## Self-propelled pallet wrapping robot

**Who and why**
- For a rental firm that hires machines to warehouses by the week. Users change often, and units get knocked, dragged and left in the wet.
- The machine drives round a standing pallet and wraps it in stretch film, so the pallet needn't be moved.

**Volume and cost**
- 200 a year. Factory cost at most €7,500.

**Wrapping**
- Loads from a half pallet (800 × 600 mm) upward, to 2.2 m tall. Film must also catch the pallet, whose deck is 144 mm high.
- Film rolls: 76 mm core, 500 mm tall, up to 280 mm across and 20 kg.
- Stretch film by 250% or more, with a gentler setting of 200 to 250%, changed without tools.
- Threading must keep hands away from moving parts.

**Driving and safety**
- At least 40 m/min on open floor, 80 m/min in fenced lanes.
- On open floor, it must stop before its hard parts reach someone it touches.
- Whatever touches the load must take a 300 N sideways push.
- EN 415-6.

**Power and environment**
- 24 V on board, at most 1,250 W installed.
- 40 pallets a charge; recharged within 10 hours from a 230 V socket.
- Flat indoor floors; electrics to IP54.

**Size and handling**
- With wheels straight: at most 1.8 m long, 1.4 m wide, 3.1 m high. At most 550 kg.
- Lifted from the side by fork blades 120 × 40 mm at 340 mm centres.
- No higher than 1.2 m for shipping; hand tools and a hoist are available.

**Maker**
- A mid-sized machine builder with sheet-metal, welding, machining, coating and assembly shops. Outside suppliers offer castings, mouldings, extrusions, gears, rubber, springs, drives and controls.

## Design

## What the pallet and the hire yard ask

The film's lower edge must lie below 144 mm and its upper edge must reach 2,200, so a 500 mm roll has to climb about 1.6 m. I take a 1,900 stroke from a roll standing 112 above the floor. Carriage, slide and full roll come to about 100 kg, or 990 N, on a tall mast. Stopping and cornering therefore matter as much as lifting. For the brakes I reckon with 510 kg, roll included.

| Question | Chosen | Rejected | Why |
|---|---|---|---|
| Following the load | Sprung feeler wheel that steers the front axle | Scanner and powered steering | The scanner needs a steering drive and its control, and costs more |
| Traction | One motor, differential at the rear | Two wheel motors | At full lock the outer wheel runs 9 times as fast as the inner; a differential shares this without control |
| Lift | Roller chain | 24 × 5 screw | 83 mm/s needs 1,000 rpm; over 2 m its 19 mm core whirls near 600 on simple supports |
| Stretch | Geared rollers with a motor | Rollers pulled by film | The load would have to supply the whole stretching force |
| Battery | Lead-acid, 2 × 35 kg | Lithium | Mass is allowed, helps low down, and costs less |

## Round the load by touch

The wheelbase is 695 mm and the steering locks at 60 degrees, so the rear axle turns at 695/tan 60° = 401 mm: close enough to round a pallet's corner.

A 3.0 N/mm spring pulls an 80 mm crank toward the load. With the wheels straight it gives 518 N × 80 = 41 N m. The feeler stands 306 ahead of the kingpin, so it presses on the load with 135 N. A hand lever slackens the spring when the user takes the tiller.

The feeler's weakest section under a 300 N push is its 24.9 mm spindle at the lowest setting: 300 × 170/1,516 = 34 MPa.

If the tiller is let go at the left lock, the spring frees 72 J. An 80 J shock absorber in the stop lug takes it. Before that the feeler can strike someone, which I count as a miss. The whole swing needs a damper; its drag has still to be worked out, and tested to let the feeler keep up round a corner.

## Stopping before the steel arrives

A bought 500 W transaxle gives 37 N m at the wheels, or 300 N, against about 100 N of rolling resistance. It reaches 90 m/min.

The brake gives 2 × 78 N m/0.125 m = 1,250 N. With rolling resistance that is 2.6 m/s². From 40 m/min the stop takes 0.667²/(2 × 2.6) + 0.667 × 0.04 = 0.112 m. A sprung steel band with a rubber face stands 0.155 m ahead of the steering head with the wheels straight, so the driver's own limit input holds the cart to 40 m/min. At 45 the stop would take 0.138 m and leave only 17 mm, less the band's own travel to its switches. A key releases 90 m/min for fenced lanes, where the stop takes about 0.49 m.

In corners the limit is 55 m/min: 0.917²/0.401 = 2.1 m/s² at the lock. I estimate tipping at 2.9 with a full roll at the top.

## A mast that lifts 100 kg and lies down

The column is 250 × 240 in 3 mm sheet, with two guide channels inside. The slide runs on eight polyamide rollers.

The lift motor gives 1.48 N m × 80 × 0.3 = 35.5 N m. On a 15-tooth sprocket of 30.5 mm radius that is 1,160 N against 990. The worm locks itself, a spring brake backs it up, and a load arrester catches the slide if the chain parts. Lowered, the carriage's lowest screw heads are 38 above the floor, so a loose plate under it works two safety switches when it meets a foot.

The mast turns on a 16 mm pin 670 above the floor and is locked by three M10 screws at its foot. In use, the carriage's overhang presses the foot lug against the chassis. Folded forward, the mast lies in a recess in the hood.

## Stretching film that threads itself

A 76-tooth wheel on the slow roller drives the fast one through a change pinion. The lower gears give 76/19 = 4.0, or 300% stretch; lifting a knob engages 21:21 and gives 76/23 = 3.3, or 230%. Both rollers turn the same way, so there is no nip between them.

Three idlers ride on the carriage door. With it open, the user lays the film straight across; shutting it pushes the idlers between the rollers and wraps the film. An interlock stops every motor while it is open.

## Pieces at 200 a year

The cost limit rules out moulds for hood and covers. Flat blanks, folds and welds need no dedicated tools, and small turned parts come from bar.

| Pieces | Material | Process and what it asks |
|---|---|---|
| Decks, skirts, steering head | S235, 3 to 12 mm | Laser-cut, some rolled; welded |
| Column, rails, cabinets | S235, 2 to 5 mm | Cut and folded; left rail tapped in line after welding |
| Hood, pod, gear cover | DC01, 1.5 to 2 mm | Folded or rolled; sealed boxes have welded corners |
| Kingpin, spindles, stop pins | C45 | Turned, zinc plated |
| Roller shafts | S355 | Turned, keyed |
| Gears | C45 | Hobbed, induction hardened |
| Guide rollers, roll cone | PA6 | Turned; the cone's ribs milled |
| Idler tubes | Aluminium 6061 | Drawn tube, bored for bearings |
| Bumper band | Spring steel, 1.5 mm | Cut and rolled |

Wheels, bearings, chain, drives, batteries and switchgear are bought.

## Wires that let go

Each field cable ends in a coded plug on one rail in the left cabinet. The carriage's cables run in an energy chain of 80 mm bend radius inside the mast, and a slack loop lets the mast fold. The tiller's cable passes through the drilled kingpin. Emergency stop, door, brake lever, bumper and foot plate each have a two-channel input on the safety relay.

## Build and repair

Weld and coat the chassis; fit switchgear, traction, steering, bumper and feeler. Build the mast lying flat, then raise it, lower it in and pin it. Add batteries and covers. The carriage is built on a bench, hung on two 12 mm pins and held by four M6 screws, so the yard can swap it whole. Three M8 screws release the feeler arm.

## Check against the brief

- **Load height:** met at the top; the unstretched film spans 112 to 2,512 mm. Stretching narrows it, so its grip below the 144 mm pallet deck is to be tested; if it narrows by over 2 × 32 = 64 mm, a roller must be added to lead it lower.
- **Half pallets:** to be tested. The feeler runs 1.0 m ahead of the rear axle, past the end of a 600 mm side, so the path must be plotted first.
- **Roll:** met; the holder takes a 76 mm core, the rollers are 520 long for its 500, a 280 mm roll clears the left cabinet by 598 − 445 − 140 = 13 mm, and the lift was sized with 20 kg on it.
- **Stretch:** met by gearing, 300 and 230%; the knob needs no tools.
- **Threading:** met for driven parts; it is done with the door open and motors stopped. Missed at the idlers, which still swing in as the door is shut, so the free hand must be clear. A catch has still to be worked out that holds the door short of the rollers until that hand releases it from outside.
- **Speed:** to be tested on open floor: the limit is 40 m/min, with nothing in hand, so the speed under load is to be measured. Fenced lanes allow 90 on straights with the carriage low. In corners, under the tiller, or with the carriage lifted above 1,200 mm, the limit is 55, so the 80 is missed there. Will the buyer accept that? At the lock 80 means 1.333²/0.401 = 4.4 m/s², well past the 2.9 at which I expect it to tip with a full roll at the top.
- **Stop on open floor:** to be tested in front, where 43 mm is in hand on paper with the wheels straight, less the band's own travel to its switches. Missed there when steering left: at 20 degrees the head's corner is only about 90 mm behind the band, against a stop of 112, so the band's left side must stand further out. Missed at the feeler wheel, the bumper's steel housings and the rear, which have no band ahead of them. These three places need switched bands deeper than their stop, which have still to be worked out: at the rear one on the carriage, which overhangs, and one on the chassis for when the carriage is up. Keeping to 1.8 m, and the narrow gap between those two, may mean slower reversing.
- **300 N push:** met; 34 MPa in the spindle, where C45 yields at 305 or more. If the push turns the steering to its left lock, the stop pin takes 300 × 742/75 = 3.0 kN and bends to about 110 MPa.
- **EN 415-6:** to be assessed.
- **24 V, 1,250 W:** met by the motors' rated output, 500 + 340 + 280 = 1,120 W. At 80% efficiency all three together draw 1,400 W from the batteries, so as a limit on draw it would be missed. The buyer must say which is meant.
- **40 pallets a charge:** to be tested.
- **Recharge:** 120 Ah/15 A = 8 hours, plus the final taper; to be tested against 10. If it runs over, the charger must be larger.
- **IP54:** to be tested. The left cabinet, pod and gear cover are sealed; the right cabinet and mast are open and hold sealed units. The film cutter's solenoid and the foot plate's switches sit outside with no stated seal, so IP54 ones must be specified. A common appliance inlet has no cover or stated seal and would be the likeliest to fail, so the mains inlet is a locking one, rated IP54 plugged in or with its lid shut. Its lead comes with the machine.
- **Size:** met with wheels straight, 1.62 × 1.26 × 2.79 m against 1.8 × 1.4 × 3.1. At the left lock the feeler reaches forward and makes it 2.04 m long.
- **Mass:** not shown; specified at 450 kg, and 490 in my brake sums, against 550. The pieces' weights must be added up, and the brakes refigured if they pass 490.
- **Forks:** missed with the carriage on. The blades fit, in openings of at least 165 × 49 mm, 341 apart; balance is to be tested. With the carriage on, I estimate the centre of mass beyond the middle of the rear blade, near its outer edge; with the carriage off it lies between the blades. It could tip off, and the rear wheels leave the openings too little room to move back, as the hood does the batteries to move forward. So it must be forked only with the carriage off, as it ships, and the openings barred while the carriage is on, in a way still to be worked out; that needs the buyer's consent. The lift is from the left, because the sprung feeler swings in front of the right-hand openings.
- **Shipping height:** met, about 0.97 m against 1.2 with the carriage off.
- **Knocks and dragging:** not shown; the 5 mm skirts, feeler arm and wheels must be tried under both.
- **Cost:** not costed; parts and hours must be priced against €7,500 before release. Folded steel, lead-acid batteries and touch steering serve it.

Weak spots still open: the lift has only 17% in hand at its rating, less the guide rollers' drag; if a full roll overloads it on test, it needs a stronger motor. In reverse with the carriage high, the brake can lift the front wheels, so above 300 mm of lift it backs at 15 m/min. That speed must be proved by braking at full height, or lowered.

The model that follows has no damper for the feeler's whole swing, no catch on the carriage door, no bands at the feeler wheel, housings and rear, no deeper one at the front left, and no bars in the fork openings. These and the buyer's three answers hold up its release.

design.py (build123d, millimetres) builds the pieces and their assembly, and ends with product, the parts list, where each made piece names the folder of its shop programs. Part 1 of 6:

FILE: design.py
"""Self-propelled pallet wrapping robot with a powered pre-stretch carriage.

x runs to the rear from the seam behind the hood, y to the cart's right, z up from the floor.
"""
from functools import cache
from math import acos, asin, atan2, cos, degrees, dist, hypot, pi, radians, sin, tan

from build123d import *
from build123d.topology.shape_core import SkipClean


CUT, ADD = Mode.SUBTRACT, Mode.ADD
SIDES = (-1, 1)  # left, right
UP, DOWN, FRONT, REAR, LEFT, RIGHT = (0, 0, 1), (0, 0, -1), (-1, 0, 0), (1, 0, 0), (0, -1, 0), (0, 1, 0)
PITCH = {3: 0.5, 4: 0.7, 5: 0.8, 6: 1, 8: 1.25, 10: 1.5, 12: 1.75, 16: 2, 20: 1.5, 24: 1.5}  # M20 and M24 are fine threads
CLEAR = {3: 3.4, 4: 4.5, 5: 5.5, 6: 6.6, 8: 9, 10: 11, 12: 13}
CLINCH = {4: (5.4, 7.9, 2), 5: (6.4, 8.7, 2), 6: (8.7, 11, 4)}  # self-clinching nuts: hole, outside, height
BEARINGS = {6001: (12, 28, 8, 17.1), 6005: (25, 47, 12, 32), 6200: (10, 30, 9, 16.4)}  # bore, outside, width, inner ring

# Chassis
HALF, NOSE_X, TAIL = 360, -145, 445  # half width, centre of the round nose, rear face
SKIRT_T, SILL, SKIRT_WRAP = 5, 25, 13.5  # the skirt follows the nose for SKIRT_WRAP degrees
INNER = HALF - SKIRT_T
DECK_Z, DECK_T, TOP_Z, TOP_T, FLOOR_T = 207, 8, 270, 6, 10
FORK_Z, FORK_H = DECK_Z + DECK_T, TOP_Z - TOP_T - DECK_Z - DECK_T
FORK_FRONT, FORK_REAR, RIB_T = (-345, -172), (0, 165), 5
SEAT_X, SEAT_T, SEAT_Y, SEAT_HALF = -232, 8, 290, 54
SEAT_BOLTS, SEAT_CABLE_Z = [(-28, 85), (28, 85)], 55
BULKHEAD_X, WALL_X, WALL_T, WALL_HALF = 120, 418, 10, 280
FEELER_NOTCH = (30, 128, 200)  # rear end, bottom and top of the way for the feeler arm
INLET_AT, INLET_HOLE, INLET_SCREWS = (-110, 240), 24, [(-9.5, -12), (9.5, 12)]  # round locking inlet with a sealing lid
SKIRT_SCREWS = [(-48 + dx, INLET_AT[1] + dz) for dx in (-12, 12) for dz in (-12, 12)]
MOTOR_WAY, BUMPER_WAY, INLET_WAY, EARTH_AT = (235, -205), (-80, -305), (INLET_AT[0], 305), (-135, -315)
WAY_D, CHEEK_WAY_D, COLUMN_WAY_D, SLIDE_WAY_D, SEAT_WAY_D, BOX_WAY_D, PLATE_WAY_D, POD_WAY_D = 26, 56, 46, 18, 12, 14, 20, 28  # holes for cable bushings
SHIM_T, SHIM_SIZE = 1, 16  # the mast cap and the recess plate have this much play a side between their welded walls; slotted shims, chosen to suit, fill it at each screw

# Traction
AXLE_X, WHEEL_R, WHEEL_Y, WHEEL_W, ARCH_R = 305, 125, 290, 68, 138
MOTOR_X, BRAKE_Y, BRAKE_LEVER_W, BRAKE_LEVER_T = 195, -262, 12, 9.6
BRAKE_SENSOR_GAP, GAITER_H = 2, 42
AXLE_BOLTS = [(AXLE_X + dx, y) for dx in (-35, 35) for y in (-150, 150)]

# Steering
KING_X, STEER_ANGLE, STEER_LOCK = -390, 42, 60
HEAD_Z, HEAD_T, HEAD_HALF, HEAD_SIDE_H = 134, 12, 55, 86
HEAD_TOP = HEAD_Z + HEAD_T
FRONT_R, FRONT_Y, FRONT_W = 100, 128, 50
KING_BOLT_R, HOUSING_BOLT_R, TAPER_W = 30, 47, 16.25
LOWER_TAPER_Z, CRANK_Z, CRANK_T, CRANK_R, CRANK_ANGLE = 162, 274, 15, 80, 105
KING_TIP, FLAG_R, FLAG_STEER = 168, (52, 57), (-6, 66)  # the flag's radius rises evenly over this steering to the right
STOP_R, STOP_ANGLE, STOP_LUG_R, STOP_LUG_T, STOP_PIN_D, SLEEVE_D, SLEEVE_L = (108, 75), 160, (60, 122), 20, 20, 32, 50  # right lock, left lock
DAMPER_AT, DAMPER_D, DAMPER_L, DAMPER_STROKE, DAMPER_CAP = (103, 22), 20, 85, 20, (16, 7)  # radius and height in the stop lug
STEERING_PEG_D, PEG_COLLAR_D, PEG_GROOVE, PEG_GROOVE_W = 16, 22, 24, 7
LEVER_AT, LEVER_ANGLE, LEVER_SWING, LEVER_L, LEVER_W, LEVER_T, LEVER_PEG, LEVER_PIN_D = (230, 261), 6, 155, 190, 30, 10, 55, 16
LEVER_Z, LEVER_STOP_R, LEVER_STOP_T, LEVER_BUFFER = CRANK_Z + CRANK_T - LEVER_T, 135, 10, (50, 18, 25)
CORNER_SENSOR_ANGLE, CORNER_SENSOR_R, CORNER_SENSOR_H, CORNER_BRACKET_T, CORNER_REACH = 270, 58, 14, 2, 22

# Tiller
TILLER_X, TILLER_Z, TILLER_FOLD = -232, 238, 60
STEM_W, STEM_D, STEM_WALL, STEM_TAIL, KNEE, STEM_BEND_R, LEAN, STEM_TOP = 50, 30, 2.5, 43, 368, 150, 36, 405
CHEEK_Y, CHEEK_T = 33, 6
CHEEK_PINS = [(TILLER_X, TILLER_Z), (TILLER_X - 21, TILLER_Z - 38), (-177, 161)]  # pivot, upright stop, tie
ANCHOR_AT, LUG_DROP, FOLD_STOP_D = (-255, 63), 11, 16
LOOP_D, LOOP_R, LOOP_PATH = 20, 40, [(STEM_W / 2, -14), (182, -14), (128, -198), (STEM_W / 2, -198)]
BOX_L, BOX_D, BOX_H, TILLER_BUTTON_Y = 96, 50, 40, 19

# Feeler
ARM_AT, ARM_ANGLE, ARM_Z, ARM_RISE = (55, 320), 135, 160, 115
ARM_W, ARM_H, ARM_WALL, ARM_START, ARM_KNEE, ARM_REACH = 60, 40, 4, 165, 275, 510  # the riser clears the tyre at the top of its travel
ARM_SCREWS, STUB = (190, 220, 250), (-110, 265)
CLAMP_SIZE, FEELER_R, FEELER_Z, FEELER_W = 60, 168, 130, 100
FEELER_TRAVEL = (-55, 25)

# Bumper
BAND_Z, BAND_H, BAND_T, FACING_T, BAND_LAP, HOUSING_T = 27, 100, 1.5, 5, 90, 3
HOUSING_PATH = [(SEAT_X, -350.5), (-480, -430, 137), (-605, -305)]
BAND_FRONT, BAND_RADII, BAND_CORNER_Y, BAND_RETURN, RIGHT_HOUSING_L = -878, (330, 300), 545, 17, 160
BAND_SCREWS = [(u, z) for u in (-75, -15) for z in (-28, 28)]
BUMPER_SWITCH_AT, SWITCH_BRACKET_T, SWITCH_REACH, HOUSING_BACK_T = (65, 15), 6, 27, 8
SWITCH_PAIR = [(13, 0), (-13, 0.3)]  # height on the bracket and gap to the band
BUMPER_TIE = (-480, -320)  # the left switches' cable is tied here under the housing's lid, outside the steering head's swing

# Hood and cabinets
SEAM_Z, SLOPE, HOOD_T = 662, 0.2, 1.5
RECESS_Z, RECESS_HALF = 635, 139
GRIP_AT, GRIP_HOLE = (-97, 510), (106, 30)
HOOD_SCREW, HOOD_TAB_T = (-35, 288), 6
SHELL_T, ROOF_END, SHOULDER_Z, MAST_CHEEK_T = 2, 392, 702, 5
CABINET_Y = RECESS_HALF + MAST_CHEEK_T
LOCK_AT, HINGE_R, DOOR_HINGE_Z = (46, 482), 6, (350, 610)
RECESS_SCREWS = [(87, 662), (150, 662)]
CHEEK_WAY, FRONT_WAY = (62, 560), (-285, 495)
FRAME_T, FRAME_W, FRAME_GAP, STILE_X, STILE_T = 3, 12, 3.5, 32, 4  # the left door's frame stands FRAME_GAP behind it
GASKET_W, GASKET_T, DOOR_RIB, DOOR_RIB_AT, DOOR_RIB_DROP = 8, 5, (320, 15, 3), (70, 295), 50
CATCH_DEPTH = SHELL_T + FRAME_GAP + FRAME_T  # from the door's face to where the lock's tongue bears

# Batteries and switchgear
BATTERY, BATTERY_X, TERMINAL_Y, FUSE_H = (175, 410, 210), (-268.5, -91.5), 165, 20  # 12 V 120 Ah block, M8 terminals
BATTERY_TURN = (0, 180)  # head to tail, so that the link on the right joins the front one's minus to the rear one's plus
TRAY_Z, TRAY_T, TRAY_HALF, TRAY_X, ROD_Y = 344, 4, 250, -180, 222
TRAY_BOLTS = [(x, y) for x in (-290, -40) for y in (-274, 274)]
PANEL_AT, PANEL_SIZE, PANEL_T, PANEL_POST = (262, 465), (330, 360), 2, 15
PANEL_SCREWS = [(PANEL_AT[0] + dx, PANEL_AT[1] + dz) for dx in (-157, 157) for dz in (-45, 155)]
RAIL_Z, RAIL_L, RAIL_SCREW, PLUG_RAIL_Y = (585, 478), 300, 140, -315  # rail EN 60715, 35 x 7.5; the third lies on the top deck
PLUG_RAIL_SCREWS = [(PANEL_AT[0] + s * RAIL_SCREW, PLUG_RAIL_Y) for s in SIDES]
DRIVER_AT, DRIVER_SCREW = [(x, 350) for x in (160, 262, 364)], 52
CHARGER_AT = (262, 490)
CHARGER_SCREWS = [(CHARGER_AT[0] + dx, CHARGER_AT[1] + dz) for dx in (-115, 115) for dz in (-40, 40)]

# Mast
MAST_X0, MAST_X1, MAST_HALF, MAST_T, MAST_TOP = 178, 428, 120, 3, 2610
MAST_IN = MAST_HALF - MAST_T
CAP_HALF = MAST_IN - SHIM_T
FOOT_Z, FOOT_T, RETURN_X, LIP_Y = 272, 10, 248, 82
COLUMN_Z = FOOT_Z + FOOT_T
PIVOT = (MAST_X0 + 35, RECESS_Z + 35)
PIVOT_D, LUG_T, LOCK_SCREWS = 16, 10, [(y, 243) for y in (-70, 0, 70)]
RAIL_X, RAIL_W, RAIL_T, RAIL_TOP = 396, 58, 4, 2578
RIB_W, RIB_H = 6, 2
FRONT_RIB_Y, FRONT_RIBS, SIDE_RIB_X, SIDE_RIBS = 62, [(1080, 2030), (2110, 2540)], (236, 348), [(745, 1195), (1670, 2540)]
COVER_T, COVER_X, COVER_Z = 1.5, (186, 424), 715
CAP_SCREW_Z, CAP_SIDE_X, CAP_FRONT_Y = 2592, (208, 296, 384), 58
COVER_SCREWS = [(384, z) for z in (1050, 1800, 2556)]
WINDOW_X, WINDOWS = (266, 356), [(1330, 1540), (2380, 2528), (2556, 2578)]  # to the chain's ends, the top sprocket and the tension screw
CAP_T, CAP_BAR_T, BUFFER_D, BUFFER_H, REST_SIZE, POD_SOCKET_AT = 3, 10, 25, 18, 30, (330, 1250)
STRIP_HALF, STRIP_Z, STRIP_SCREW_Y, STRIP_SCREW_Z = 47, 286, 32, 298
EYE_AT, BEACON_AT, OVERALL_H, COLUMN_WAY = (303, 0), (375, 68), 2790, (-50, 580)

# Lift
CHAIN_P, CHAIN_ROLLER, SPROCKET_TEETH, CHAIN_LINKS = 12.7, 8.5, 15, 346  # chain 08B-1
SPROCKET_R = CHAIN_P / 2 / sin(pi / SPROCKET_TEETH)
SPROCKET_X, SPROCKET_Z, SPROCKET_W, SPROCKET_TIP = 310, 345, 7.2, 33.5
CHAIN_SPAN = (CHAIN_LINKS - SPROCKET_TEETH) / 2 * CHAIN_P
IDLER_Z, TENSION_Z, TENSION_T, STROKE = SPROCKET_Z + CHAIN_SPAN, 2535, 20, 1900
JAW_Y, JAW_T, CHAIN_PIN = 7.3, 5, 4.45
GEARBOX_BOLTS = [(x, y) for x in (255, 335) for y in (38, 90)]
SLIDE_X, SLIDE_T, SLIDE_Z, SLIDE_CHEEK_Y, SLIDE_CHEEK_H, HANGER_T = 373, 10, 485, 68, 276, 8
ROLLER_D, ROLLER_SPACER, MAIN_ROLLER_DZ, SIDE_ROLLER_DZ = 49.2, 10, 110, 167
SIDE_ROLLER_Y = MAST_IN - RAIL_T - 0.5 - ROLLER_D / 2
LIMIT_X, LIMIT_Z, SLIDE_WAY_Y, SLIDE_WAY_Z = 348, 620, -56, (362, 336)
LINK_W, LINK_H, LINK_L, LINK_SCREWS, LINK_PAD_T = 40, 24, 50, (-12, 12), 8  # energy chain 24 x 40, bend radius 80
FIXED_LINK_Z, MOVING_LINK_Z, TROUGH_Z, TROUGH_DEPTH = 1425, 475, (1455, 2400), 36
ARRESTER_AT, ARRESTER_D, ARRESTER_W, ROPE_AT = (285, 60, 2475), 100, 40, (343, 48, 440)
HANGER_Y, HANGER_BOLT_Y, SOCKET_Y = (-90, 120), (-20, 103), -48
HANGER_BOLTS = [(y, SLIDE_Z + dz) for y in HANGER_BOLT_Y for dz in (-110, 110)]
HANGER_PINS = [(y, SLIDE_Z + 75) for y in HANGER_BOLT_Y]

# Control pod
POD_AT, POD_W, POD_H, POD_CHAMFER, POD_POST, POD_T = (305, 1433), 250, 450, 15, 80, 1.5
POD_Y = -(MAST_HALF + COVER_T + POD_POST + 2 * POD_T)
POD_GAP, POD_RIM, POD_SEAL = 3, 12, (4, 8)  # the pod slides over a foam strip round the rim of its back
POD_BACK = (POD_W - 2 * (POD_T + POD_GAP), POD_H - 2 * (POD_T + POD_GAP))
POD_SCREWS = [(dx, dz) for dx in (-88, 88) for dz in (-192, 0, 192)]
SCREEN_AT, SCREEN_HOLE, BUTTON_HOLE = (0, 96), (192, 138), 22.5  # cut-out of a 7 inch panel; IEC 60947-5-1 buttons
GAUGE_AT, RESET_AT, KEY_AT, START_AT, STOP_AT = (-46, -24), (46, -24), (-46, -84), (46, -84), (0, -136)

# Carriage
BASE_Z, PLATE_T, PLATE_Z, BACK_X, BACK_T = 64, 8, 657, 482, 4
BASE_TOP, PLATE_TOP = BASE_Z + PLATE_T, PLATE_Z + PLATE_T
MID_Z = (BASE_TOP + PLATE_Z) / 2
CASE_X, CASE_Y, CASE_POST, CASE_T = (480, 665), (-113, 310), 120, 1.5
CASE_TOP = PLATE_TOP + CASE_POST + CASE_T
BACK_Y, BACK_BOLTS, BACK_PINS = (-110, 310), [(505, y) for y in (-60, 95, 250)], [(505, y) for y in (-10, 200)]
CASE_POSTS = [(538, -94), (500, 170), (648, 235)]  # the first takes the thumb knob
TURRET_AT, TURRET, TURRET_CHAMFER, TURRET_H = (606, -38), (110, 140), 28, 80
HOLDER_AT, CORE_D, CORE_SEAT, CONE_NOSE_Z, ROD_L, GUARD_X = (598, -266), 75, 40, 82, 249, 585  # for a 76 film core, 500 tall
CONE_RIBS, CONE_RIB_R, CONE_RIB_Z, CONE_LAND, CONE_COVE = 4, 39, (42, 52), 7, 6.5  # they bite 1 into the core, and run out between these heights
COVER_SEAL, COVER_SQUEEZE = (4, 3), 0.8  # the gear cover's edge presses into a foam strip on the top plate
# Inside the carriage
# With the door open the film is laid straight across the backs of both rollers and the dancer, and out in front of idler 4. Shutting the door pushes idlers 1 to 3 in between them:
# the film then wraps the slow roller by 150 degrees and the fast one by 165. Both rollers turn anticlockwise, so there is no nip between them.
MODULE, GEAR_W, GEAR_Z, SHIFT = 2, 12, 670, 27
MOTOR_TEETH, WHEEL_TEETH, CHANGE_TEETH, SHIFT_TEETH, SECOND_TEETH = 20, 76, 23, 19, 21  # stretch: 76/19, 300%; through the two second pinions 76/23, 230%
SLOW_AT, FAST_AT, MOTOR_ANGLE = (580, 36), (602, 171), -75
DRUM_D, DRUM_L, DRUM_TUBE, SEAT_H, SEAT_BOLT_R, END_FLOAT = 75, 520, (60, 3), 15, 30.5, 1.5
MOTOR_POSTS, MOTOR_POST, MOTOR_BOLT_R = [(554, -72), (639, -100), (648, -25)], 20, 33
DOOR_IDLERS, EXIT_AT, IDLER_L, IDLER_D = [(98, 178), (214.5, 132), (329.5, 113.5)], (624, 358), 525, 32  # the door's idlers by radius and angle about its hinge
DANCER_AT, DANCER_L, DANCER_ANGLE, DANCER_SWING, CAM_ANGLE, CAM_Z = (535, 262), 65, 6, 20, -80, 683
PEG_D, PEG_H, PEG_NECK, FIXED_PEG_AT = 10, 15, 9, (610, 295)
CARRIAGE_HINGE, CARRIAGE_HINGE_Z, CARRIAGE_SWING, DOOR_Z, DOOR_EDGE, DOOR_T = (671, -92), (170, 560), 120, (78, 655), 328, 2
DOOR_POSTS, POST_SIZE, BRACE_Y, BRACE_SIZE, DOOR_ARM_W, DOOR_ARM_T = [(655, -102.5), (653, 320)], 20, 100, 40, 36, 6
BOLT_AT, BOLT_SCREW_Z, BOLT_TIP, BOLT_LIFT, RAMP_X, RAMP_ANGLE, HANDLE_AT, HANDLE_SPAN = (685, 270), (100, 128), 66, 12, 707, 30, (205, 450), 140
INTERLOCK_AT, PLUG_WAY, COUNTER_R, COUNTER_ANGLE = (640, 282), (533, -58), 52, 200
TENSION_SENSOR_Y, PHOTOCELL_AT, SENSOR_H, CUTTER_Z = 209, (570, 352), 24, 365
TRIP_Z, TRIP_T, TRIP_TRAVEL, TRIP_PINS, TRIP_SWITCHES = 44, 3, 14.5, [(500, -128), (645, -140), (532, 297), (600, 330)], [(535, -70), (638, 282)]
DRAG_Z, DRAG_T, LINING_T, DRAG_R, DRAG_PIN_R, HOLDER_BEARINGS = 22, 3, 2, (25, 34), 27, (28, 84)  # heights above the base plate

# The cables in each sealed entry: diameter, and place from its middle
DECK_CABLES = {"traction motor": (8, -4, 0), "traction brake": (4, 6, -3), "brake sensor": (4, 5, 5)}  # along x and y
FRONT_CABLES = {"battery plus": (8, -10, 16), "battery minus": (8, 2, 16), "charger": (4, -19, 2), "corner sensor": (4, -12, -14), "tiller": (4, -3, -17),
                "left bumper": (4, 18, -6), "right bumper": (4, 10, -14)}  # along -y and z
MAST_CABLES = {"carriage": (10.5, -12, -6), "stretch motor": (10, 0, -14), "pod": (9, -11, 8), "lift motor": (7, 10, 9), "lift encoder": (4, 0, 16), "lift brake": (4, 12, -10),
               "beacon": (4, 15, -1), "lower switch": (4, 5, -3), "upper switch": (4, 0, 4)}  # along x and z
PLATE_CABLES = {"stretch motor": (10, -2.5, -1), "tension sensor": (3, 5.5, 3)}  # along x and y


def polar(r, angle, centre=(0, 0)):
    return centre[0] + r * cos(radians(angle)), centre[1] + r * sin(radians(angle))


def ring(r, count, start=0, centre=(0, 0)):
    return [polar(r, start + 360 * k / count, centre) for k in range(count)]


def roof(x):
    """Height of the sloping top of hood and cabinets."""
    return SEAM_Z + SLOPE * x


def aim(point, way):
    """A place at point, with its z axis along way."""
    return Plane(point, z_dir=way).location


def heading(a, b):
    return degrees(atan2(b[1] - a[1], b[0] - a[0]))


def meshed(angle, teeth, at, other_teeth, other_at):
    """The angle of a tooth of the other wheel, if this one has a tooth at angle."""
    line = heading(at, other_at)
    return line + 180 + (180 - teeth * (angle - line)) / other_teeth


ROLLER_SPAN, WHEEL_SPAN, SHIFT_SPAN = dist(SLOW_AT, FAST_AT), MODULE * (WHEEL_TEETH + CHANGE_TEETH) / 2, MODULE * (CHANGE_TEETH + SHIFT_TEETH) / 2
CHANGE_AT = polar(WHEEL_SPAN, heading(SLOW_AT, FAST_AT) + degrees(acos((WHEEL_SPAN ** 2 + ROLLER_SPAN ** 2 - SHIFT_SPAN ** 2) / (2 * WHEEL_SPAN * ROLLER_SPAN))), SLOW_AT)
MOTOR_AT = polar(MODULE * (MOTOR_TEETH + WHEEL_TEETH) / 2, MOTOR_ANGLE, SLOW_AT)
COUNTER_AT = polar(COUNTER_R, COUNTER_ANGLE, SLOW_AT)
DOOR_IDLERS_AT = [polar(r, angle, CARRIAGE_HINGE) for r, angle in DOOR_IDLERS]
DRAG_PIN_AT = polar(DRAG_PIN_R, 90, HOLDER_AT)
DANCER_STOPS = [polar(40, DANCER_ANGLE + a + s * degrees(asin(16 / 40)), DANCER_AT) for s, a in zip(SIDES, (0, DANCER_SWING))]
STEER_STOPS = [polar(r, STOP_ANGLE + s * (STEER_LOCK + degrees(asin((SLEEVE_D + STOP_LUG_T) / 2 / r))), (KING_X, 0)) for s, r in zip(SIDES, STOP_R)]
FOLD_STOP = polar((STEM_D + FOLD_STOP_D) / 2, TILLER_FOLD + 180, polar(20, TILLER_FOLD + 90, (TILLER_X, TILLER_Z)))
STEER = Pos(KING_X, 0, 0) * Rot(0, 0, -STEER_ANGLE)
CORNER_BRACKET = Pos(*polar(CORNER_SENSOR_R + CORNER_REACH, CORNER_SENSOR_ANGLE, (KING_X, 0)), TOP_Z) * Rot(0, 0, CORNER_SENSOR_ANGLE + 90)
BRAKE_BRACKET = Plane((MOTOR_X - BRAKE_LEVER_W / 2 - BRAKE_SENSOR_GAP - CORNER_REACH, BRAKE_Y, DECK_Z), RIGHT, DOWN).location
SENSOR_BRACKETS = [Pos(DANCER_AT[0], TENSION_SENSOR_Y, PLATE_TOP), Pos(*PHOTOCELL_AT, PLATE_TOP)]
BRACKET_SCREWS = [(-15, -20), (15, -20)]

# The bumper band leaves its left housing at 45 degrees, swings out to the front right and returns to the right one.
BAND_LEFT = polar(HOUSING_T, 45, HOUSING_PATH[-1])
BAND_CORNER = (BAND_FRONT, BAND_CORNER_Y)
BAND_END = (SEAT_X, BAND_CORNER_Y - (SEAT_X - BAND_FRONT) * tan(radians(BAND_RETURN)))
BAND_RIGHT = polar(RIGHT_HOUSING_L, 180 - BAND_RETURN, BAND_END)
BAND_MID = BAND_Z + BAND_H / 2
BAND_ENDS = [  # x along the band, y inward
    Plane((*BAND_LEFT, BAND_MID), x_dir=(-1, 1, 0), z_dir=DOWN).location,
    Plane((*BAND_RIGHT, BAND_MID), x_dir=(*polar(1, 180 - BAND_RETURN), 0), z_dir=UP).location]


def thread(d, start, end, male=True, pitch=None, at=(0, 0)):
    return {"male": male, "d": d, "pitch": pitch or PITCH[d], "from": [*at, start], "to": [*at, end]}


def tap(d, start, end, pitch=None):
    return {"male": False, "d": d, "pitch": pitch or PITCH[d], "from": list(start), "to": list(end)}


# Threads cut on the lathe, in each piece's own coordinates
THREADS = {
    "Kingpin": [thread(20, KING_TIP, 145)],
    "Front axle": [thread(8, s * 177.5, s * 159.5, False) for s in SIDES],
    "Feeler spindle": [thread(8, -34.5, -16.5, False), thread(10, 248, 233)],
    "Slow shaft": [thread(8, GEAR_Z + GEAR_W - 0.5 - MID_Z, GEAR_Z + GEAR_W - 18.5 - MID_Z, False)],
    "Gear stud": [thread(6, 58.3, 46.3, False)],
    "Trip pin": [thread(5, 0, 10, False)],
    "Shift pinion": [thread(24, 54, 43)],
    "Shift stem": [thread(24, 0, 15, False), thread(8, 94, 84.5)],
    "Idler shaft": [thread(6, s * 292.5, s * 282.5, False) for s in SIDES],
    "Dancer idler shaft": [thread(6, s * 276.5, s * 266.5, False) for s in SIDES],
    "Door idler shaft": [thread(6, s * 266.5, s * 254.5, False) for s in SIDES],
    "Roll spindle": [thread(10, 0, 20, False), thread(16, 95.5, 70.5, False)],
    "Roll rod": [thread(16, -24, -4), thread(10, ROD_L + 24, ROD_L + 3)],
    "Roll knob": [thread(10, 0, 27, False)],
    "Door bolt": [thread(6, 114, 104)],
}


# ---------------------------------------------------------------- sketches and features

def outline(points, plane=Plane.XY):
    """A closed sketch. A third number rounds that corner, or chamfers it if negative."""
    corners, stops, edges = [Vector(*p[:2]) for p in points], [], []
    for k, p in enumerate(points):
        here, size = corners[k], p[2] if len(p) > 2 else 0
        back, on = (corners[k - 1] - here).normalized(), (corners[(k + 1) % len(points)] - here).normalized()
        half = radians(back.get_angle(on)) / 2
        leg = size / tan(half) if size > 0 else -size
        crown = here + (back + on).normalized() * (size / sin(half) - size) if size > 0 else None
        stops.append((here + back * leg, crown, here + on * leg))
    for (a, crown, b), (c, _, _) in zip(stops, stops[1:] + stops[:1]):
        if (b - a).length > 1e-6:
            edges.append(Edge.make_line(a, b) if crown is None else Edge.make_three_point_arc(a, crown, b))
        if (c - b).length > 1e-6:
            edges.append(Edge.make_line(b, c))
    face = Face(Wire(edges))
    return plane * (face if face.normal_at().Z > 0 else -face)


def rectangle(x0, x1, y0, y1, r=0, plane=Plane.XY):
    return outline([(x0, y0, r), (x1, y0, r), (x1, y1, r), (x0, y1, r)], plane)


def folded(points, t, plane=Plane.XY):
    """The section of a folded sheet, which lies to the left of the points. A third number is a bend's inside radius."""
    at = [Vector(*p[:2]) for p in points]
    ways = [(b - a).normalized() for a, b in zip(at, at[1:])]
    near, far = [], []
    for p, here, a, b in zip(points, at, ways[:1] + ways, ways + ways[-1:]):
        there = here + Vector(-a.Y - b.Y, a.X + b.X) * (t / (1 + a.dot(b)))
        radii = (0, 0) if len(p) < 3 else (p[2] + t, p[2]) if a.cross(b).Z > 0 else (p[2], p[2] + t)
        near.append((here.X, here.Y, radii[0]))
        far.append((there.X, there.Y, radii[1]))
    return outline(near + far[::-1], plane)


def half_section(points):
    """The (radius, z) outline of a turned piece."""
    return outline(points, Plane.XZ)


def both_ends(half):
    return half + [(q[0], -q[1], *q[2:]) for q in half[::-1]]


def stud(d, shoulder, tip):
    """Outline of a threaded stud, from its relief at the shoulder to the middle of its tip."""
    p, way = PITCH[d], 1 if tip > shoulder else -1
    relief = d / 2 - 0.75 * p
    return [(relief, shoulder), (relief, shoulder + way * 2 * p), (d / 2, shoulder + way * 2 * p), (d / 2, tip, -0.7 * p), (0, tip)]


def tapped(d, mouth, end):
    """Outline of a blind tapped hole, from its mouth to the drill's point."""
    p, way = PITCH[d], 1 if end > mouth else -1
    core = round(d - p + 0.01, 1) / 2
    floor = end + way * 3 * p
    return [(d / 2, mouth), (d / 2, end), (core, end), (core, floor), (0, floor + way * core * tan(radians(31)))]


def spur(teeth, z=0):
    """Involute wheel, 20 degrees, 0.1 of backlash, with a tooth on +x."""
    pitch = MODULE * teeth / 2
    base, root, tip = pitch * cos(radians(20)), pitch - 1.25 * MODULE, pitch + MODULE
    involute = lambda r: degrees(tan(acos(base / r)) - acos(base / r))
    half = lambda r: 90 / teeth - degrees(0.05 / pitch) + involute(pitch) - involute(max(r, base))
    foot = max(base, root + 0.3 * MODULE)
    flank, toe = (foot, (foot + tip) / 2, tip), half(foot) + degrees(0.2 * MODULE / root)
    edges = []
    for k in range(teeth):
        a = 360 * k / teeth
        for s in SIDES:
            edges.append(Edge.make_three_point_arc(*[(*polar(r, a + s * half(r)), z) for r in flank]))
            edges.append(Edge.make_line((*polar(foot, a + s * half(foot)), z), (*polar(root, a + s * toe), z)))
        edges.append(Edge.make_three_point_arc(*[(*polar(tip, a + s * half(tip)), z) for s in (-1, 0, 1)]))
        edges.append(Edge.make_line((*polar(root, a + toe), z), (*polar(root, a + 360 / teeth - toe), z)))
    return Face(Wire.combine(edges, 1e-5)[0])


def sprocket_teeth(z=0):
    """Teeth for chain 08B, with a roller's seat on +x."""
    step, seat = 360 / SPROCKET_TEETH, CHAIN_ROLLER / 2 + 0.15
    flank, along = CHAIN_P - seat, 90 + step / 2
    reach = degrees(acos((SPROCKET_R ** 2 + flank ** 2 - SPROCKET_TIP ** 2) / (2 * SPROCKET_R * flank)))
    edges = []
    for k in range(SPROCKET_TEETH):
        a, tips = k * step, []
        edges.append(Edge.make_three_point_arc(*[(*polar(seat, a + b, polar(SPROCKET_R, a)), z) for b in (along, 180, -along)]))
        for b, s in ((a, 1), (a + step, -1)):
            arc = [(*polar(flank, b + s * c, polar(SPROCKET_R, b)), z) for c in (along, (along + 180 - reach) / 2, 180 - reach)]
            edges.append(Edge.make_three_point_arc(*arc))
            tips.append(arc[-1])
        edges.append(Edge.make_line(*tips))
    return Face(Wire.combine(edges, 1e-5)[0])


def block(x0, x1, y0, y1, z0, z1, mode=ADD):
    with Locations(((x0 + x1) / 2, (y0 + y1) / 2, (z0 + z1) / 2)):
        Box(abs(x1 - x0), abs(y1 - y0), abs(z1 - z0), mode=mode)


def boss(d, start, end, mode=ADD):
    start, end = Vector(start), Vector(end)
    with Locations(aim((start + end) / 2, end - start)):
        Cylinder(d / 2, (end - start).length, mode=mode)


def holes(points, d, plane=Plane.XY, depth=30):
    """Round holes that reach depth to either side of the plane."""
    with Locations(plane), Locations(*[tuple(p[:2]) for p in points]):
        Cylinder(d / 2, 2 * depth, mode=CUT)


def countersunk(points, d, plane):
    """Holes for ISO 10642 screws, whose heads lie flush in the plane."""
    with Locations(plane), Locations(*points):
        CounterSinkHole(CLEAR[d] / 2, 1.12 * d + 0.05, 20, 90)


def window(face):
    extrude(face, amount=30, both=True, mode=CUT)


def flange(root, t, steps):
    """Folds a flange toward -z of root, a plane on the outer face whose x points over the edge.
    A step is an angle, an inside radius, the bend's half width, and the corners (x, y) of one half of the flat after it."""
    for angle, r, half, corners in steps:
        pivot = root.location * Pos(0, 0, -r - t)
        revolve(rectangle(-half, half, -t, 0, plane=Plane(root.location * Plane.YZ.location)), Axis(pivot.position, root.y_dir), angle)
        root = Plane(pivot * Rot(0, angle, 0) * Pos(0, 0, r + t))
        extrude(outline(corners + [(x, -y) for x, y in corners[::-1]], root), amount=-t)
        root = Plane(root.location * Pos(corners[-1][0], 0, 0))


def tray(length, width, depths, t, r, closed=True):
    """A face under z = 0 with a flange folded down at +x, +y, -x and -y; closed corners meet for welding."""
    edge = r + t
    block(edge - length / 2, length / 2 - edge, edge - width / 2, width / 2 - edge, -t, 0)
    for k, depth in enumerate(depths):
        out, half = ((length / 2, width / 2), (width / 2, length / 2))[k % 2]
        wide = half - t - 0.2 if closed else half - edge
        flange(Plane(Rot(0, 0, 90 * k) * Pos(out - edge, 0, 0)), t, [(90, r, half - edge, [(0, wide), (depth - edge, wide)])])


def rib(plane, length, t):
    """A rib pressed out of the sheet's outer face, along the plane's x."""
    for drop, mode in ((0, ADD), (t, CUT)):
        sections = [rectangle(-length / 2 - grow, length / 2 + grow, -RIB_W / 2 - grow, RIB_W / 2 + grow, 2 + grow, plane.offset(h - drop)) for grow, h in ((RIB_H, 0), (0, RIB_H))]
        loft(sections, ruled=True, mode=mode)


def hexagon(af, z0, z1, mode=ADD):
    extrude(outline(ring(af / 2 / cos(pi / 6), 6), Plane.XY.offset(z0)), amount=z1 - z0, mode=mode)


def keyway(width, depth, r, z0, z1):
    """A DIN 6885 keyway on +x of a shaft of radius r."""
    extrude(rectangle(-width / 2, width / 2, z0, z1, width / 2, Plane.YZ.offset(r - depth)), amount=depth + 1, mode=CUT)


def nose_plan(r, x1):
    """The body's plan: a round nose and straight sides back to x1."""
    return [(x1, r), (NOSE_X - r, r, r), (NOSE_X - r, -r, r), (x1, -r)]


def nose_sector(a0, a1, z):
    """A stretch of the 5 mm band round the nose, between two angles."""
    arcs = [Edge.make_three_point_arc(*[(*polar(r, a, (NOSE_X, 0)), z) for a in (a0, (a0 + a1) / 2, a1)]) for r in (INNER, HALF)]
    return Face(Wire([*arcs, *[Edge.make_line(arcs[0] @ k, arcs[1] @ k) for k in (0, 1)]]))


def on_floor(place, points):
    return [tuple((place * Pos(*p)).position)[:2] for p in points]


# ---------------------------------------------------------------- chassis, one weldment

BRAKE_SLOT = (MOTOR_X - 12, MOTOR_X + 66, BRAKE_Y - 9, BRAKE_Y + 9, 8)


def make_deck():
    with BuildPart() as p:
        extrude(outline(nose_plan(INNER, WALL_X)), amount=DECK_T)
        for s in SIDES:
            block(FORK_REAR[1] + RIB_T, TAIL, s * WALL_HALF, s * HALF, 0, DECK_T, CUT)
        holes([(KING_X, 0)], 68.4)
        holes(ring(HOUSING_BOLT_R, 4, 45, (KING_X, 0)), 8)
        holes(AXLE_BOLTS, CLEAR[10])
        holes(on_floor(BRAKE_BRACKET, BRACKET_SCREWS), 5)
        holes(STEER_STOPS, STOP_PIN_D + 0.5)
        holes([LEVER_AT], LEVER_PIN_D + 0.4)
        holes([MOTOR_WAY, BUMPER_WAY], WAY_D)
        window(rectangle(*BRAKE_SLOT))
    return p.part


def make_top_deck():
    with BuildPart() as p:
        extrude(outline(nose_plan(INNER, TAIL - SHELL_T)), amount=-TOP_T)
        block(FORK_REAR[0] + 0.3, FORK_REAR[1] - 0.3, -HALF, HALF, -TOP_T, 0)
        block(MAST_X1, TAIL, -RECESS_HALF + 5, RECESS_HALF - 5, -TOP_T, 0, CUT)
        holes([(KING_X, 0)], 68.4)
        holes(STEER_STOPS, STOP_PIN_D + 0.5)
        holes(on_floor(CORNER_BRACKET, BRACKET_SCREWS), 5)
        holes(TRAY_BOLTS + [EARTH_AT], 6)
        holes(PLUG_RAIL_SCREWS, 4)
        holes([LEVER_AT], LEVER_PIN_D + 0.4)
        holes([MOTOR_WAY, BUMPER_WAY], WAY_D)
        holes([INLET_WAY], 20)
        window(rectangle(*BRAKE_SLOT))
    return p.part


def make_floor():
    with BuildPart() as p:
        extrude(outline(nose_plan(INNER, BULKHEAD_X)), amount=FLOOR_T)
        block(NOSE_X - HALF, SEAT_X + SEAT_T, -HALF, HALF, 0, FLOOR_T, CUT)
        holes([(KING_X, 0)], 450)
    return p.part


def cross_plate(half, height, t):
    with BuildPart() as p:
        block(0, t, -half, half, 0, height)
    return p.part


def make_fork_rib():
    return cross_plate(INNER - 2, FORK_H, RIB_T)


def make_front_rib():
    return cross_plate(288, FORK_H, RIB_T)


def make_bulkhead():
    return cross_plate(INNER, DECK_Z - SILL - FLOOR_T, RIB_T)


def make_rear_wall():
    with BuildPart() as p:
        extrude(outline([(-WALL_HALF, TOP_Z - TOP_T), (-WALL_HALF, 70, 20), (WALL_HALF, 70, 20), (WALL_HALF, TOP_Z - TOP_T)], Plane.YZ), amount=WALL_T)
        holes(LOCK_SCREWS, 10, Plane.YZ)
    return p.part


def make_nose_band():
    sweep_half = degrees(acos((NOSE_X - FORK_FRONT[0]) / HALF))
    with BuildPart() as p:
        extrude(nose_sector(180 - sweep_half, 180 + sweep_half, 0), amount=TOP_Z - DECK_Z, dir=UP)
    return p.part


def skirt(s):
    fork_angle = degrees(atan2(NOSE_X - FORK_FRONT[1], HALF))
    with BuildPart() as p:
        block(NOSE_X, TAIL, s * INNER, s * HALF, SILL, TOP_Z)
        extrude(nose_sector(s * 90, s * (90 + fork_angle), SILL), amount=TOP_Z - SILL, dir=UP)
        extrude(nose_sector(s * (90 + fork_angle), s * (90 + SKIRT_WRAP), SILL), amount=FORK_Z - SILL, dir=UP)
        block(*FORK_REAR, -HALF, HALF, FORK_Z, TOP_Z, CUT)
        holes([(AXLE_X, WHEEL_R)], 2 * ARCH_R, Plane.XZ, HALF + 1)
        block(AXLE_X, TAIL, -HALF, HALF, SILL, 185, CUT)
        if s > 0:
            block(SEAT_X - 10, FEELER_NOTCH[0], 0, HALF, *FEELER_NOTCH[1:], CUT)
        else:
            x, z = INLET_AT
            holes([INLET_AT], INLET_HOLE, Plane.XZ, HALF + 1)
            holes([(x + dx, z + dz) for dx, dz in INLET_SCREWS], 3, Plane.XZ, HALF + 1)
            holes(SKIRT_SCREWS, 4, Plane.XZ, HALF + 1)
    return p.part


def make_left_skirt():
    return skirt(-1)


def make_right_skirt():
    return skirt(1)


def make_bumper_seat():
    with BuildPart() as p:
        block(0, SEAT_T, -SEAT_HALF, SEAT_HALF, SILL, FEELER_NOTCH[1] - 1)
        holes(SEAT_BOLTS, CLEAR[8], Plane.YZ)
        holes([(0, SEAT_CABLE_Z)], SEAT_WAY_D, Plane.YZ)
    return p.part


def make_hood_tab():  # welded on its inner side only, to clear the hood
    with BuildPart() as p:
        extrude(outline([(-15, 0), (15, 0), (15, 32, 8), (-15, 32, 8)], Plane.XZ), amount=HOOD_TAB_T)
        holes([(0, HOOD_SCREW[1] - TOP_Z)], 6, Plane.XZ)
    return p.part


def cabinet_side(inset):
    """The cabinet's side view, inset from its outer skin: rear foot, shoulder, end of the roof, front of the roof."""
    drop = inset * hypot(1, SLOPE)
    fall = (roof(ROOF_END) - SHOULDER_Z) / (TAIL - ROOF_END)
    shoulder = lambda x: SHOULDER_Z + fall * (TAIL - x) - inset * hypot(1, fall)
    x = (shoulder(0) - SEAM_Z + drop) / (SLOPE + fall)
    r = max(12 - inset, 3)
    return [(TAIL - inset, TOP_Z), (TAIL - inset, shoulder(TAIL - inset), r), (x, roof(x) - drop, r), (1, roof(1) - drop)]


def doorway(inset, front):
    """The cabinet's opening, inset from the inside of its shell and from the deck, and ending at x = front."""
    (rear, _), shoulder, crest, (x, z) = cabinet_side(SHELL_T + inset)
    return outline([(rear, TOP_Z + inset, 3), shoulder, crest, (front, z + SLOPE * (front - x), 3), (front, TOP_Z + inset, 3)], Plane.XZ)


def make_mast_cheek():  # in the left one, four screws plug the charger's holes
    with BuildPart() as p:
        extrude(outline(cabinet_side(SHELL_T) + [(1, TOP_Z)], Plane.XZ), amount=MAST_CHEEK_T / 2, both=True)
        holes([PIVOT], PIVOT_D + 0.3, Plane.XZ)
        holes([CHEEK_WAY], CHEEK_WAY_D, Plane.XZ)
        holes(PANEL_SCREWS + RECESS_SCREWS + CHARGER_SCREWS, 5, Plane.XZ)
    return p.part


def make_mast_rest():  # it bears the folded mast, 3.1 kN at most, under the recess plate
    with BuildPart() as p:
        box_tube(REST_SIZE, REST_SIZE, 3, 5, Plane.XZ, 2 * RECESS_HALF)
    return p.part


def make_cabinet_shell():
    foot, shoulder, crest, front = cabinet_side(0)
    with BuildPart() as p:
        extrude(folded([foot, (*shoulder[:2], 10), (*crest[:2], 10), front], SHELL_T, Plane.XZ), amount=(HALF - SHELL_T - RECESS_HALF) / 2, both=True)
    return p.part


def make_door_stile():  # of the right cabinet
    with BuildPart() as p:
        extrude(outline([(1, TOP_Z), (STILE_X, TOP_Z), *[(x, roof(x) - SHELL_T * hypot(1, SLOPE)) for x in (STILE_X, 1)]], Plane.XZ), amount=STILE_T / 2, both=True)
    return p.part


def make_door_frame():  # seam welded into the left cabinet, it carries the door's gasket
    with BuildPart() as p:
        extrude(outline(cabinet_side(SHELL_T) + [(1, TOP_Z)], Plane.XZ), amount=FRAME_T / 2, both=True)
        window(doorway(FRAME_W, STILE_X))
    return p.part


def make_cabinet_front():  # seam welded, it shuts the switchgear off from the batteries
    with BuildPart() as p:
        block(1, 1 + SHELL_T, CATCH_DEPTH - HALF, -CABINET_Y, TOP_Z, roof(1) - SHELL_T / hypot(1, SLOPE))
        holes([FRONT_WAY], CHEEK_WAY_D, Plane.YZ)
    return p.part


def make_door_rib():  # three keep the left door flat on its gasket
    length, deep, t = DOOR_RIB
    with BuildPart() as p:
        block(0, length, 0, deep, -t / 2, t / 2)
    return p.part


def make_cabinet_door():
    foot, *top = cabinet_side(0)
    with BuildPart() as p:
        extrude(outline([(TAIL, TOP_Z + 1), *top, (1, TOP_Z + 1)], Plane.XZ), amount=SHELL_T / 2, both=True)
        holes([LOCK_AT], 19.2, Plane.XZ)
    return p.part


def make_hinge_pin():
    with BuildPart() as p:
        revolve(half_section([(0, -30), (HINGE_R, -30, -1), (HINGE_R, 0), (3.4, 0), (3.4, 20, -0.8), (0, 20)]))
    return p.part


def make_hinge_socket():
    with BuildPart() as p:
        revolve(half_section([(3.5, 0), (HINGE_R, 0), (HINGE_R, 30, -1), (0, 30), (0, 23 + 3.5 * tan(radians(31))), (3.5, 23)]))
    return p.part


def make_recess_plate():
    x0, x1, half = 1, MAST_X0 - 4, RECESS_HALF - SHIM_T
    with BuildPart() as p:
        section = [(-half, 700), (-half, RECESS_Z - 3, 3), (half, RECESS_Z - 3, 3), (half, 700)]
        extrude(folded(section, 3, Plane.YZ.offset(x0)), amount=x1 - x0)
        extrude(outline([(x0, roof(x0)), (x1, roof(x1)), (x1, 701), (x0, 701)], Plane.XZ), amount=HALF, both=True, mode=CUT)
        holes(RECESS_SCREWS, CLEAR[5], Plane.XZ, HALF)
    return p.part


# ---------------------------------------------------------------- hood, one weldment

HOOD_TOP = Plane((0, 0, SEAM_Z), x_dir=(1, 0, SLOPE), z_dir=(-SLOPE, 0, 1))
RECESS_X = (RECESS_Z - SEAM_Z) / SLOPE


def make_hood_wall():
    with BuildPart() as p:
        extrude(outline(nose_plan(HALF, -1), Plane.XY.offset(TOP_Z)), amount=SEAM_Z)
        extrude(outline(nose_plan(HALF - HOOD_T, 0), Plane.XY.offset(TOP_Z)), amount=SEAM_Z, mode=CUT)
        split(bisect_by=HOOD_TOP.offset(-HOOD_T - 0.2), keep=Keep.BOTTOM)
        (x, z), (w, h) = GRIP_AT, GRIP_HOLE
        extrude(rectangle(x - w / 2, x + w / 2, z - h / 2, z + h / 2, 2, Plane.XZ), amount=HALF + 1, both=True, mode=CUT)
        holes([HOOD_SCREW], CLEAR[6], Plane.XZ, HALF + 1)
        holes([(0, HOOD_SCREW[1])], CLEAR[6], Plane.YZ.offset(NOSE_X - HALF))
    return p.part


def make_hood_top():
    stretch, tongue = hypot(1, SLOPE), RECESS_HALF - 2
    with BuildPart() as p:
        with BuildSketch(HOOD_TOP):
            with Locations((NOSE_X * stretch, 0)):
                Ellipse(HALF * stretch, HALF)
            add(rectangle(NOSE_X * stretch, HALF, -HALF, HALF))
            add(rectangle(-1.3, HALF, -HALF, HALF), mode=CUT)
            add(rectangle(RECESS_X * stretch - 4, 0, -RECESS_HALF, RECESS_HALF), mode=CUT)
        extrude(amount=-HOOD_T)
        section = [(-1, RECESS_Z), (RECESS_X, RECESS_Z, 2), (RECESS_X - 5, roof(RECESS_X - 5))]
        extrude(folded(section, HOOD_T, Plane.XZ), amount=tongue, both=True)
    return p.part


def make_recess_cheek():
    x0, low = RECESS_X - 3, RECESS_Z - 12
    with BuildPart() as p:
        extrude(outline([(x0, low), (-1, low), (-1, roof(-1)), (x0, roof(x0))], Plane.XZ), amount=1, both=True)
    return p.part


# ---------------------------------------------------------------- bumper

def band_path(lap):
    ends = [polar(-lap, 135, BAND_LEFT), polar(lap, -BAND_RETURN, BAND_RIGHT)]
    return ends[1], BAND_CORNER, (BAND_FRONT, sum(BAND_LEFT) - BAND_FRONT), ends[0]


def band_holes(places, d, lift):
    for place in places:
        holes(BAND_SCREWS, d, Plane(Pos(0, 0, -lift) * place * Plane.XZ.location), 8)


def make_bumper_band():
    right, corner, front, left = band_path(BAND_LAP)
    with BuildPart() as p:
        extrude(folded([right, (*corner, BAND_RADII[1] - BAND_T), (*front, BAND_RADII[0] - BAND_T), left], BAND_T), amount=BAND_H)
        band_holes(BAND_ENDS, CLEAR[6], BAND_Z)
    return p.part

def make_bumper_facing():
    right, corner, front, left = band_path(-1)
    with BuildPart() as p:
        extrude(folded([left, (*front, BAND_RADII[0]), (*corner, BAND_RADII[1]), right], FACING_T), amount=BAND_H)
    return p.part


def make_left_housing_wall():
    with BuildPart() as p:
        extrude(folded(HOUSING_PATH[::-1], HOUSING_T), amount=BAND_Z + BAND_H - SILL)
        band_holes(BAND_ENDS[:1], CLEAR[6], SILL)
    return p.part


def make_left_housing_lid():
    start, (x, y, r), end = HOUSING_PATH
    with BuildPart() as p:
        extrude(outline([start, (x, y, r + HOUSING_T), end, (-570, -272, 20), (-476, -298, 20), (-438, -235, 20), (SEAT_X, -235)]), amount=HOUSING_T)
    return p.part


def make_right_housing_wall():
    with BuildPart() as p:
        extrude(folded([BAND_RIGHT, polar(-1, -BAND_RETURN, BAND_END)], HOUSING_T), amount=BAND_Z + BAND_H - SILL)
        band_holes(BAND_ENDS[1:], CLEAR[6], SILL)
    return p.part


def make_right_housing_lid():
    nose, tail = [polar(HOUSING_T, 90 - BAND_RETURN, q) for q in (BAND_RIGHT, polar(-1, -BAND_RETURN, BAND_END))]
    with BuildPart() as p:
        extrude(outline([nose, (*polar(60, -90 - BAND_RETURN, nose), 10), (SEAT_X - 30, 235), (SEAT_X, 235), (SEAT_X, tail[1]), tail]), amount=HOUSING_T)
    return p.part


def make_housing_back():
    with BuildPart() as p:
        block(-HOUSING_BACK_T, 0, -SEAT_HALF - 3, SEAT_HALF + 3, SILL, BAND_Z + BAND_H)
        holes(SEAT_BOLTS, 8, Plane.YZ)
        holes([(0, SEAT_CABLE_Z)], SEAT_WAY_D, Plane.YZ)
    return p.part


def make_switch_bracket():
    """Two switches lie in series at each end of the band. The band holds the first shut, 0.5 past its snap, and frees it as a push on the front bows it outward.
    The second stands 0.3 clear, and is forced open by 0.8 of inward movement: 100 N over the switches, 200 N at 30 from the clamp."""
    x, y = BUMPER_SWITCH_AT
    with BuildPart() as p:
        extrude(folded([(-BAND_LAP, BAND_T), (10, BAND_T, 6), (x - 20, y, 6), (x + 18, y)], SWITCH_BRACKET_T), amount=40, both=True)
        for s in SIDES:
            block(-4, 100, 0, 40, s * 25, s * 40, CUT)
        holes(BAND_SCREWS, 6, Plane.XZ)
        holes([(x, z) for z, _ in SWITCH_PAIR], 12.2, Plane.XZ, 40)
    return p.part


# ---------------------------------------------------------------- steering

def make_kingpin_housing():
    low, high = LOWER_TAPER_Z + TAPER_W - DECK_Z, CRANK_Z - TAPER_W - DECK_Z
    with BuildPart() as p:
        revolve(half_section([(25.99, -43, -0.6), (34, -43, -1), (34, -12), (57, -12, -1), (57, 0), (34, 0), (34, 65, -1), (25.99, 65, -0.6), (25.99, high), (22, high), (22, low), (25.99, low)]))
        holes(ring(HOUSING_BOLT_R, 4, 45), CLEAR[8])
    return p.part


KING_KEY = (CRANK_Z - HEAD_TOP, CRANK_Z + CRANK_T - 0.2 - HEAD_TOP)  # the washer keeps it in
KING_KEYWAY = (KING_KEY[0] - 4, KING_KEY[1] + 4)
KING_SEATS = [(25.01, LOWER_TAPER_Z - HEAD_TOP, LOWER_TAPER_Z + 15 - HEAD_TOP), (24.98, LOWER_TAPER_Z + 15 - HEAD_TOP, CRANK_Z + CRANK_T - 1 - HEAD_TOP)]


def make_kingpin():  # ground k5 for the lower cone and g6 for the upper one, which the nuts set; drilled through for the tiller's cable
    (tight, seat, step), (easy, _, neck) = KING_SEATS
    with BuildPart() as p:
        revolve(half_section([(4.5, -8), (14.95, -8, -0.8), (14.95, 0), (40, 0), (40, 12, -1), (16, 12), (16, seat), (tight / 2, seat), (tight / 2, step), (easy / 2, step + 1), (easy / 2, neck, -0.5), *stud(20, neck, KING_TIP)[:-1], (4.5, KING_TIP)]))
        holes(ring(KING_BOLT_R, 4, 45 - CRANK_ANGLE), 8)
        keyway(8, 4, 12.5, *KING_KEYWAY)
    return p.part


def make_head_plate():
    arm = Pos(*ARM_AT) * Rot(0, 0, ARM_ANGLE)
    pad = on_floor(arm, [(STUB[0] - 10, -33), (0, -33), (0, 33)])
    with BuildPart() as p:
        extrude(outline([(-274, HEAD_HALF, 6), (-274, -HEAD_HALF, 6), (170, -HEAD_HALF, 50), (*pad[0], 15), (*pad[1], 8), (*pad[2], 8), (110, 218, 20), (110, HEAD_HALF, 30)]), amount=HEAD_T)
        holes([(0, 0)], 30.2)
        holes(ring(KING_BOLT_R, 4, 45), CLEAR[8])
        window(rectangle(TILLER_X - 30, TILLER_X + 38, -22, 22, 8))
    return p.part


HEAD_NOSE = (-244, HEAD_Z - HEAD_SIDE_H / 2)


def make_head_side():
    r = HEAD_SIDE_H / 2
    with BuildPart() as p:
        extrude(outline([(HEAD_NOSE[0] - r, HEAD_Z, r), (HEAD_NOSE[0] - r, HEAD_Z - 2 * r, r), (60, HEAD_Z - 2 * r, 30), (100, HEAD_Z)], Plane.XZ), amount=3, both=True)
        holes([(0, FRONT_R)], 25.4, Plane.XZ)
        holes([ANCHOR_AT], 10.3, Plane.XZ)
    return p.part


def make_head_nose():
    r = HEAD_SIDE_H / 2
    with BuildPart() as p:
        revolve(rectangle(r - 3, r, 6 - HEAD_HALF, HEAD_HALF - 6, plane=Plane(Rot(0, -125, 0))), Axis.Y, -145)
    return p.part


def make_front_axle():
    end = FRONT_Y + FRONT_W - 0.5
    half = [(12.5, FRONT_Y), (9.98, FRONT_Y), (9.98, end, -0.8), *tapped(8, end, end - 18)]
    with BuildPart() as p:
        revolve(half_section(both_ends(half)))
    return p.part


def plain_bar(d, length):
    with BuildPart() as p:
        Cylinder(d / 2, length)
    return p.part


def make_anchor_pin():
    return plain_bar(10, 2 * HEAD_HALF)


def make_fold_stop():
    return plain_bar(FOLD_STOP_D, 2 * CHEEK_Y)


def make_stop_lug():
    """If the tiller is let go, the spring frees 28 J from straight and 72 J from the left lock. The shock absorber in this lug takes that before the lug meets the right stop."""
    (inner, outer), high = STOP_LUG_R, DECK_Z - 7 - HEAD_TOP
    with BuildPart() as p:
        extrude(outline([(inner, 0), (outer, 0), (outer, high, 5), (inner, high, 5)], Plane.XZ), amount=STOP_LUG_T / 2, both=True)
        holes([DAMPER_AT], DAMPER_D, Plane.XZ)
    return p.part
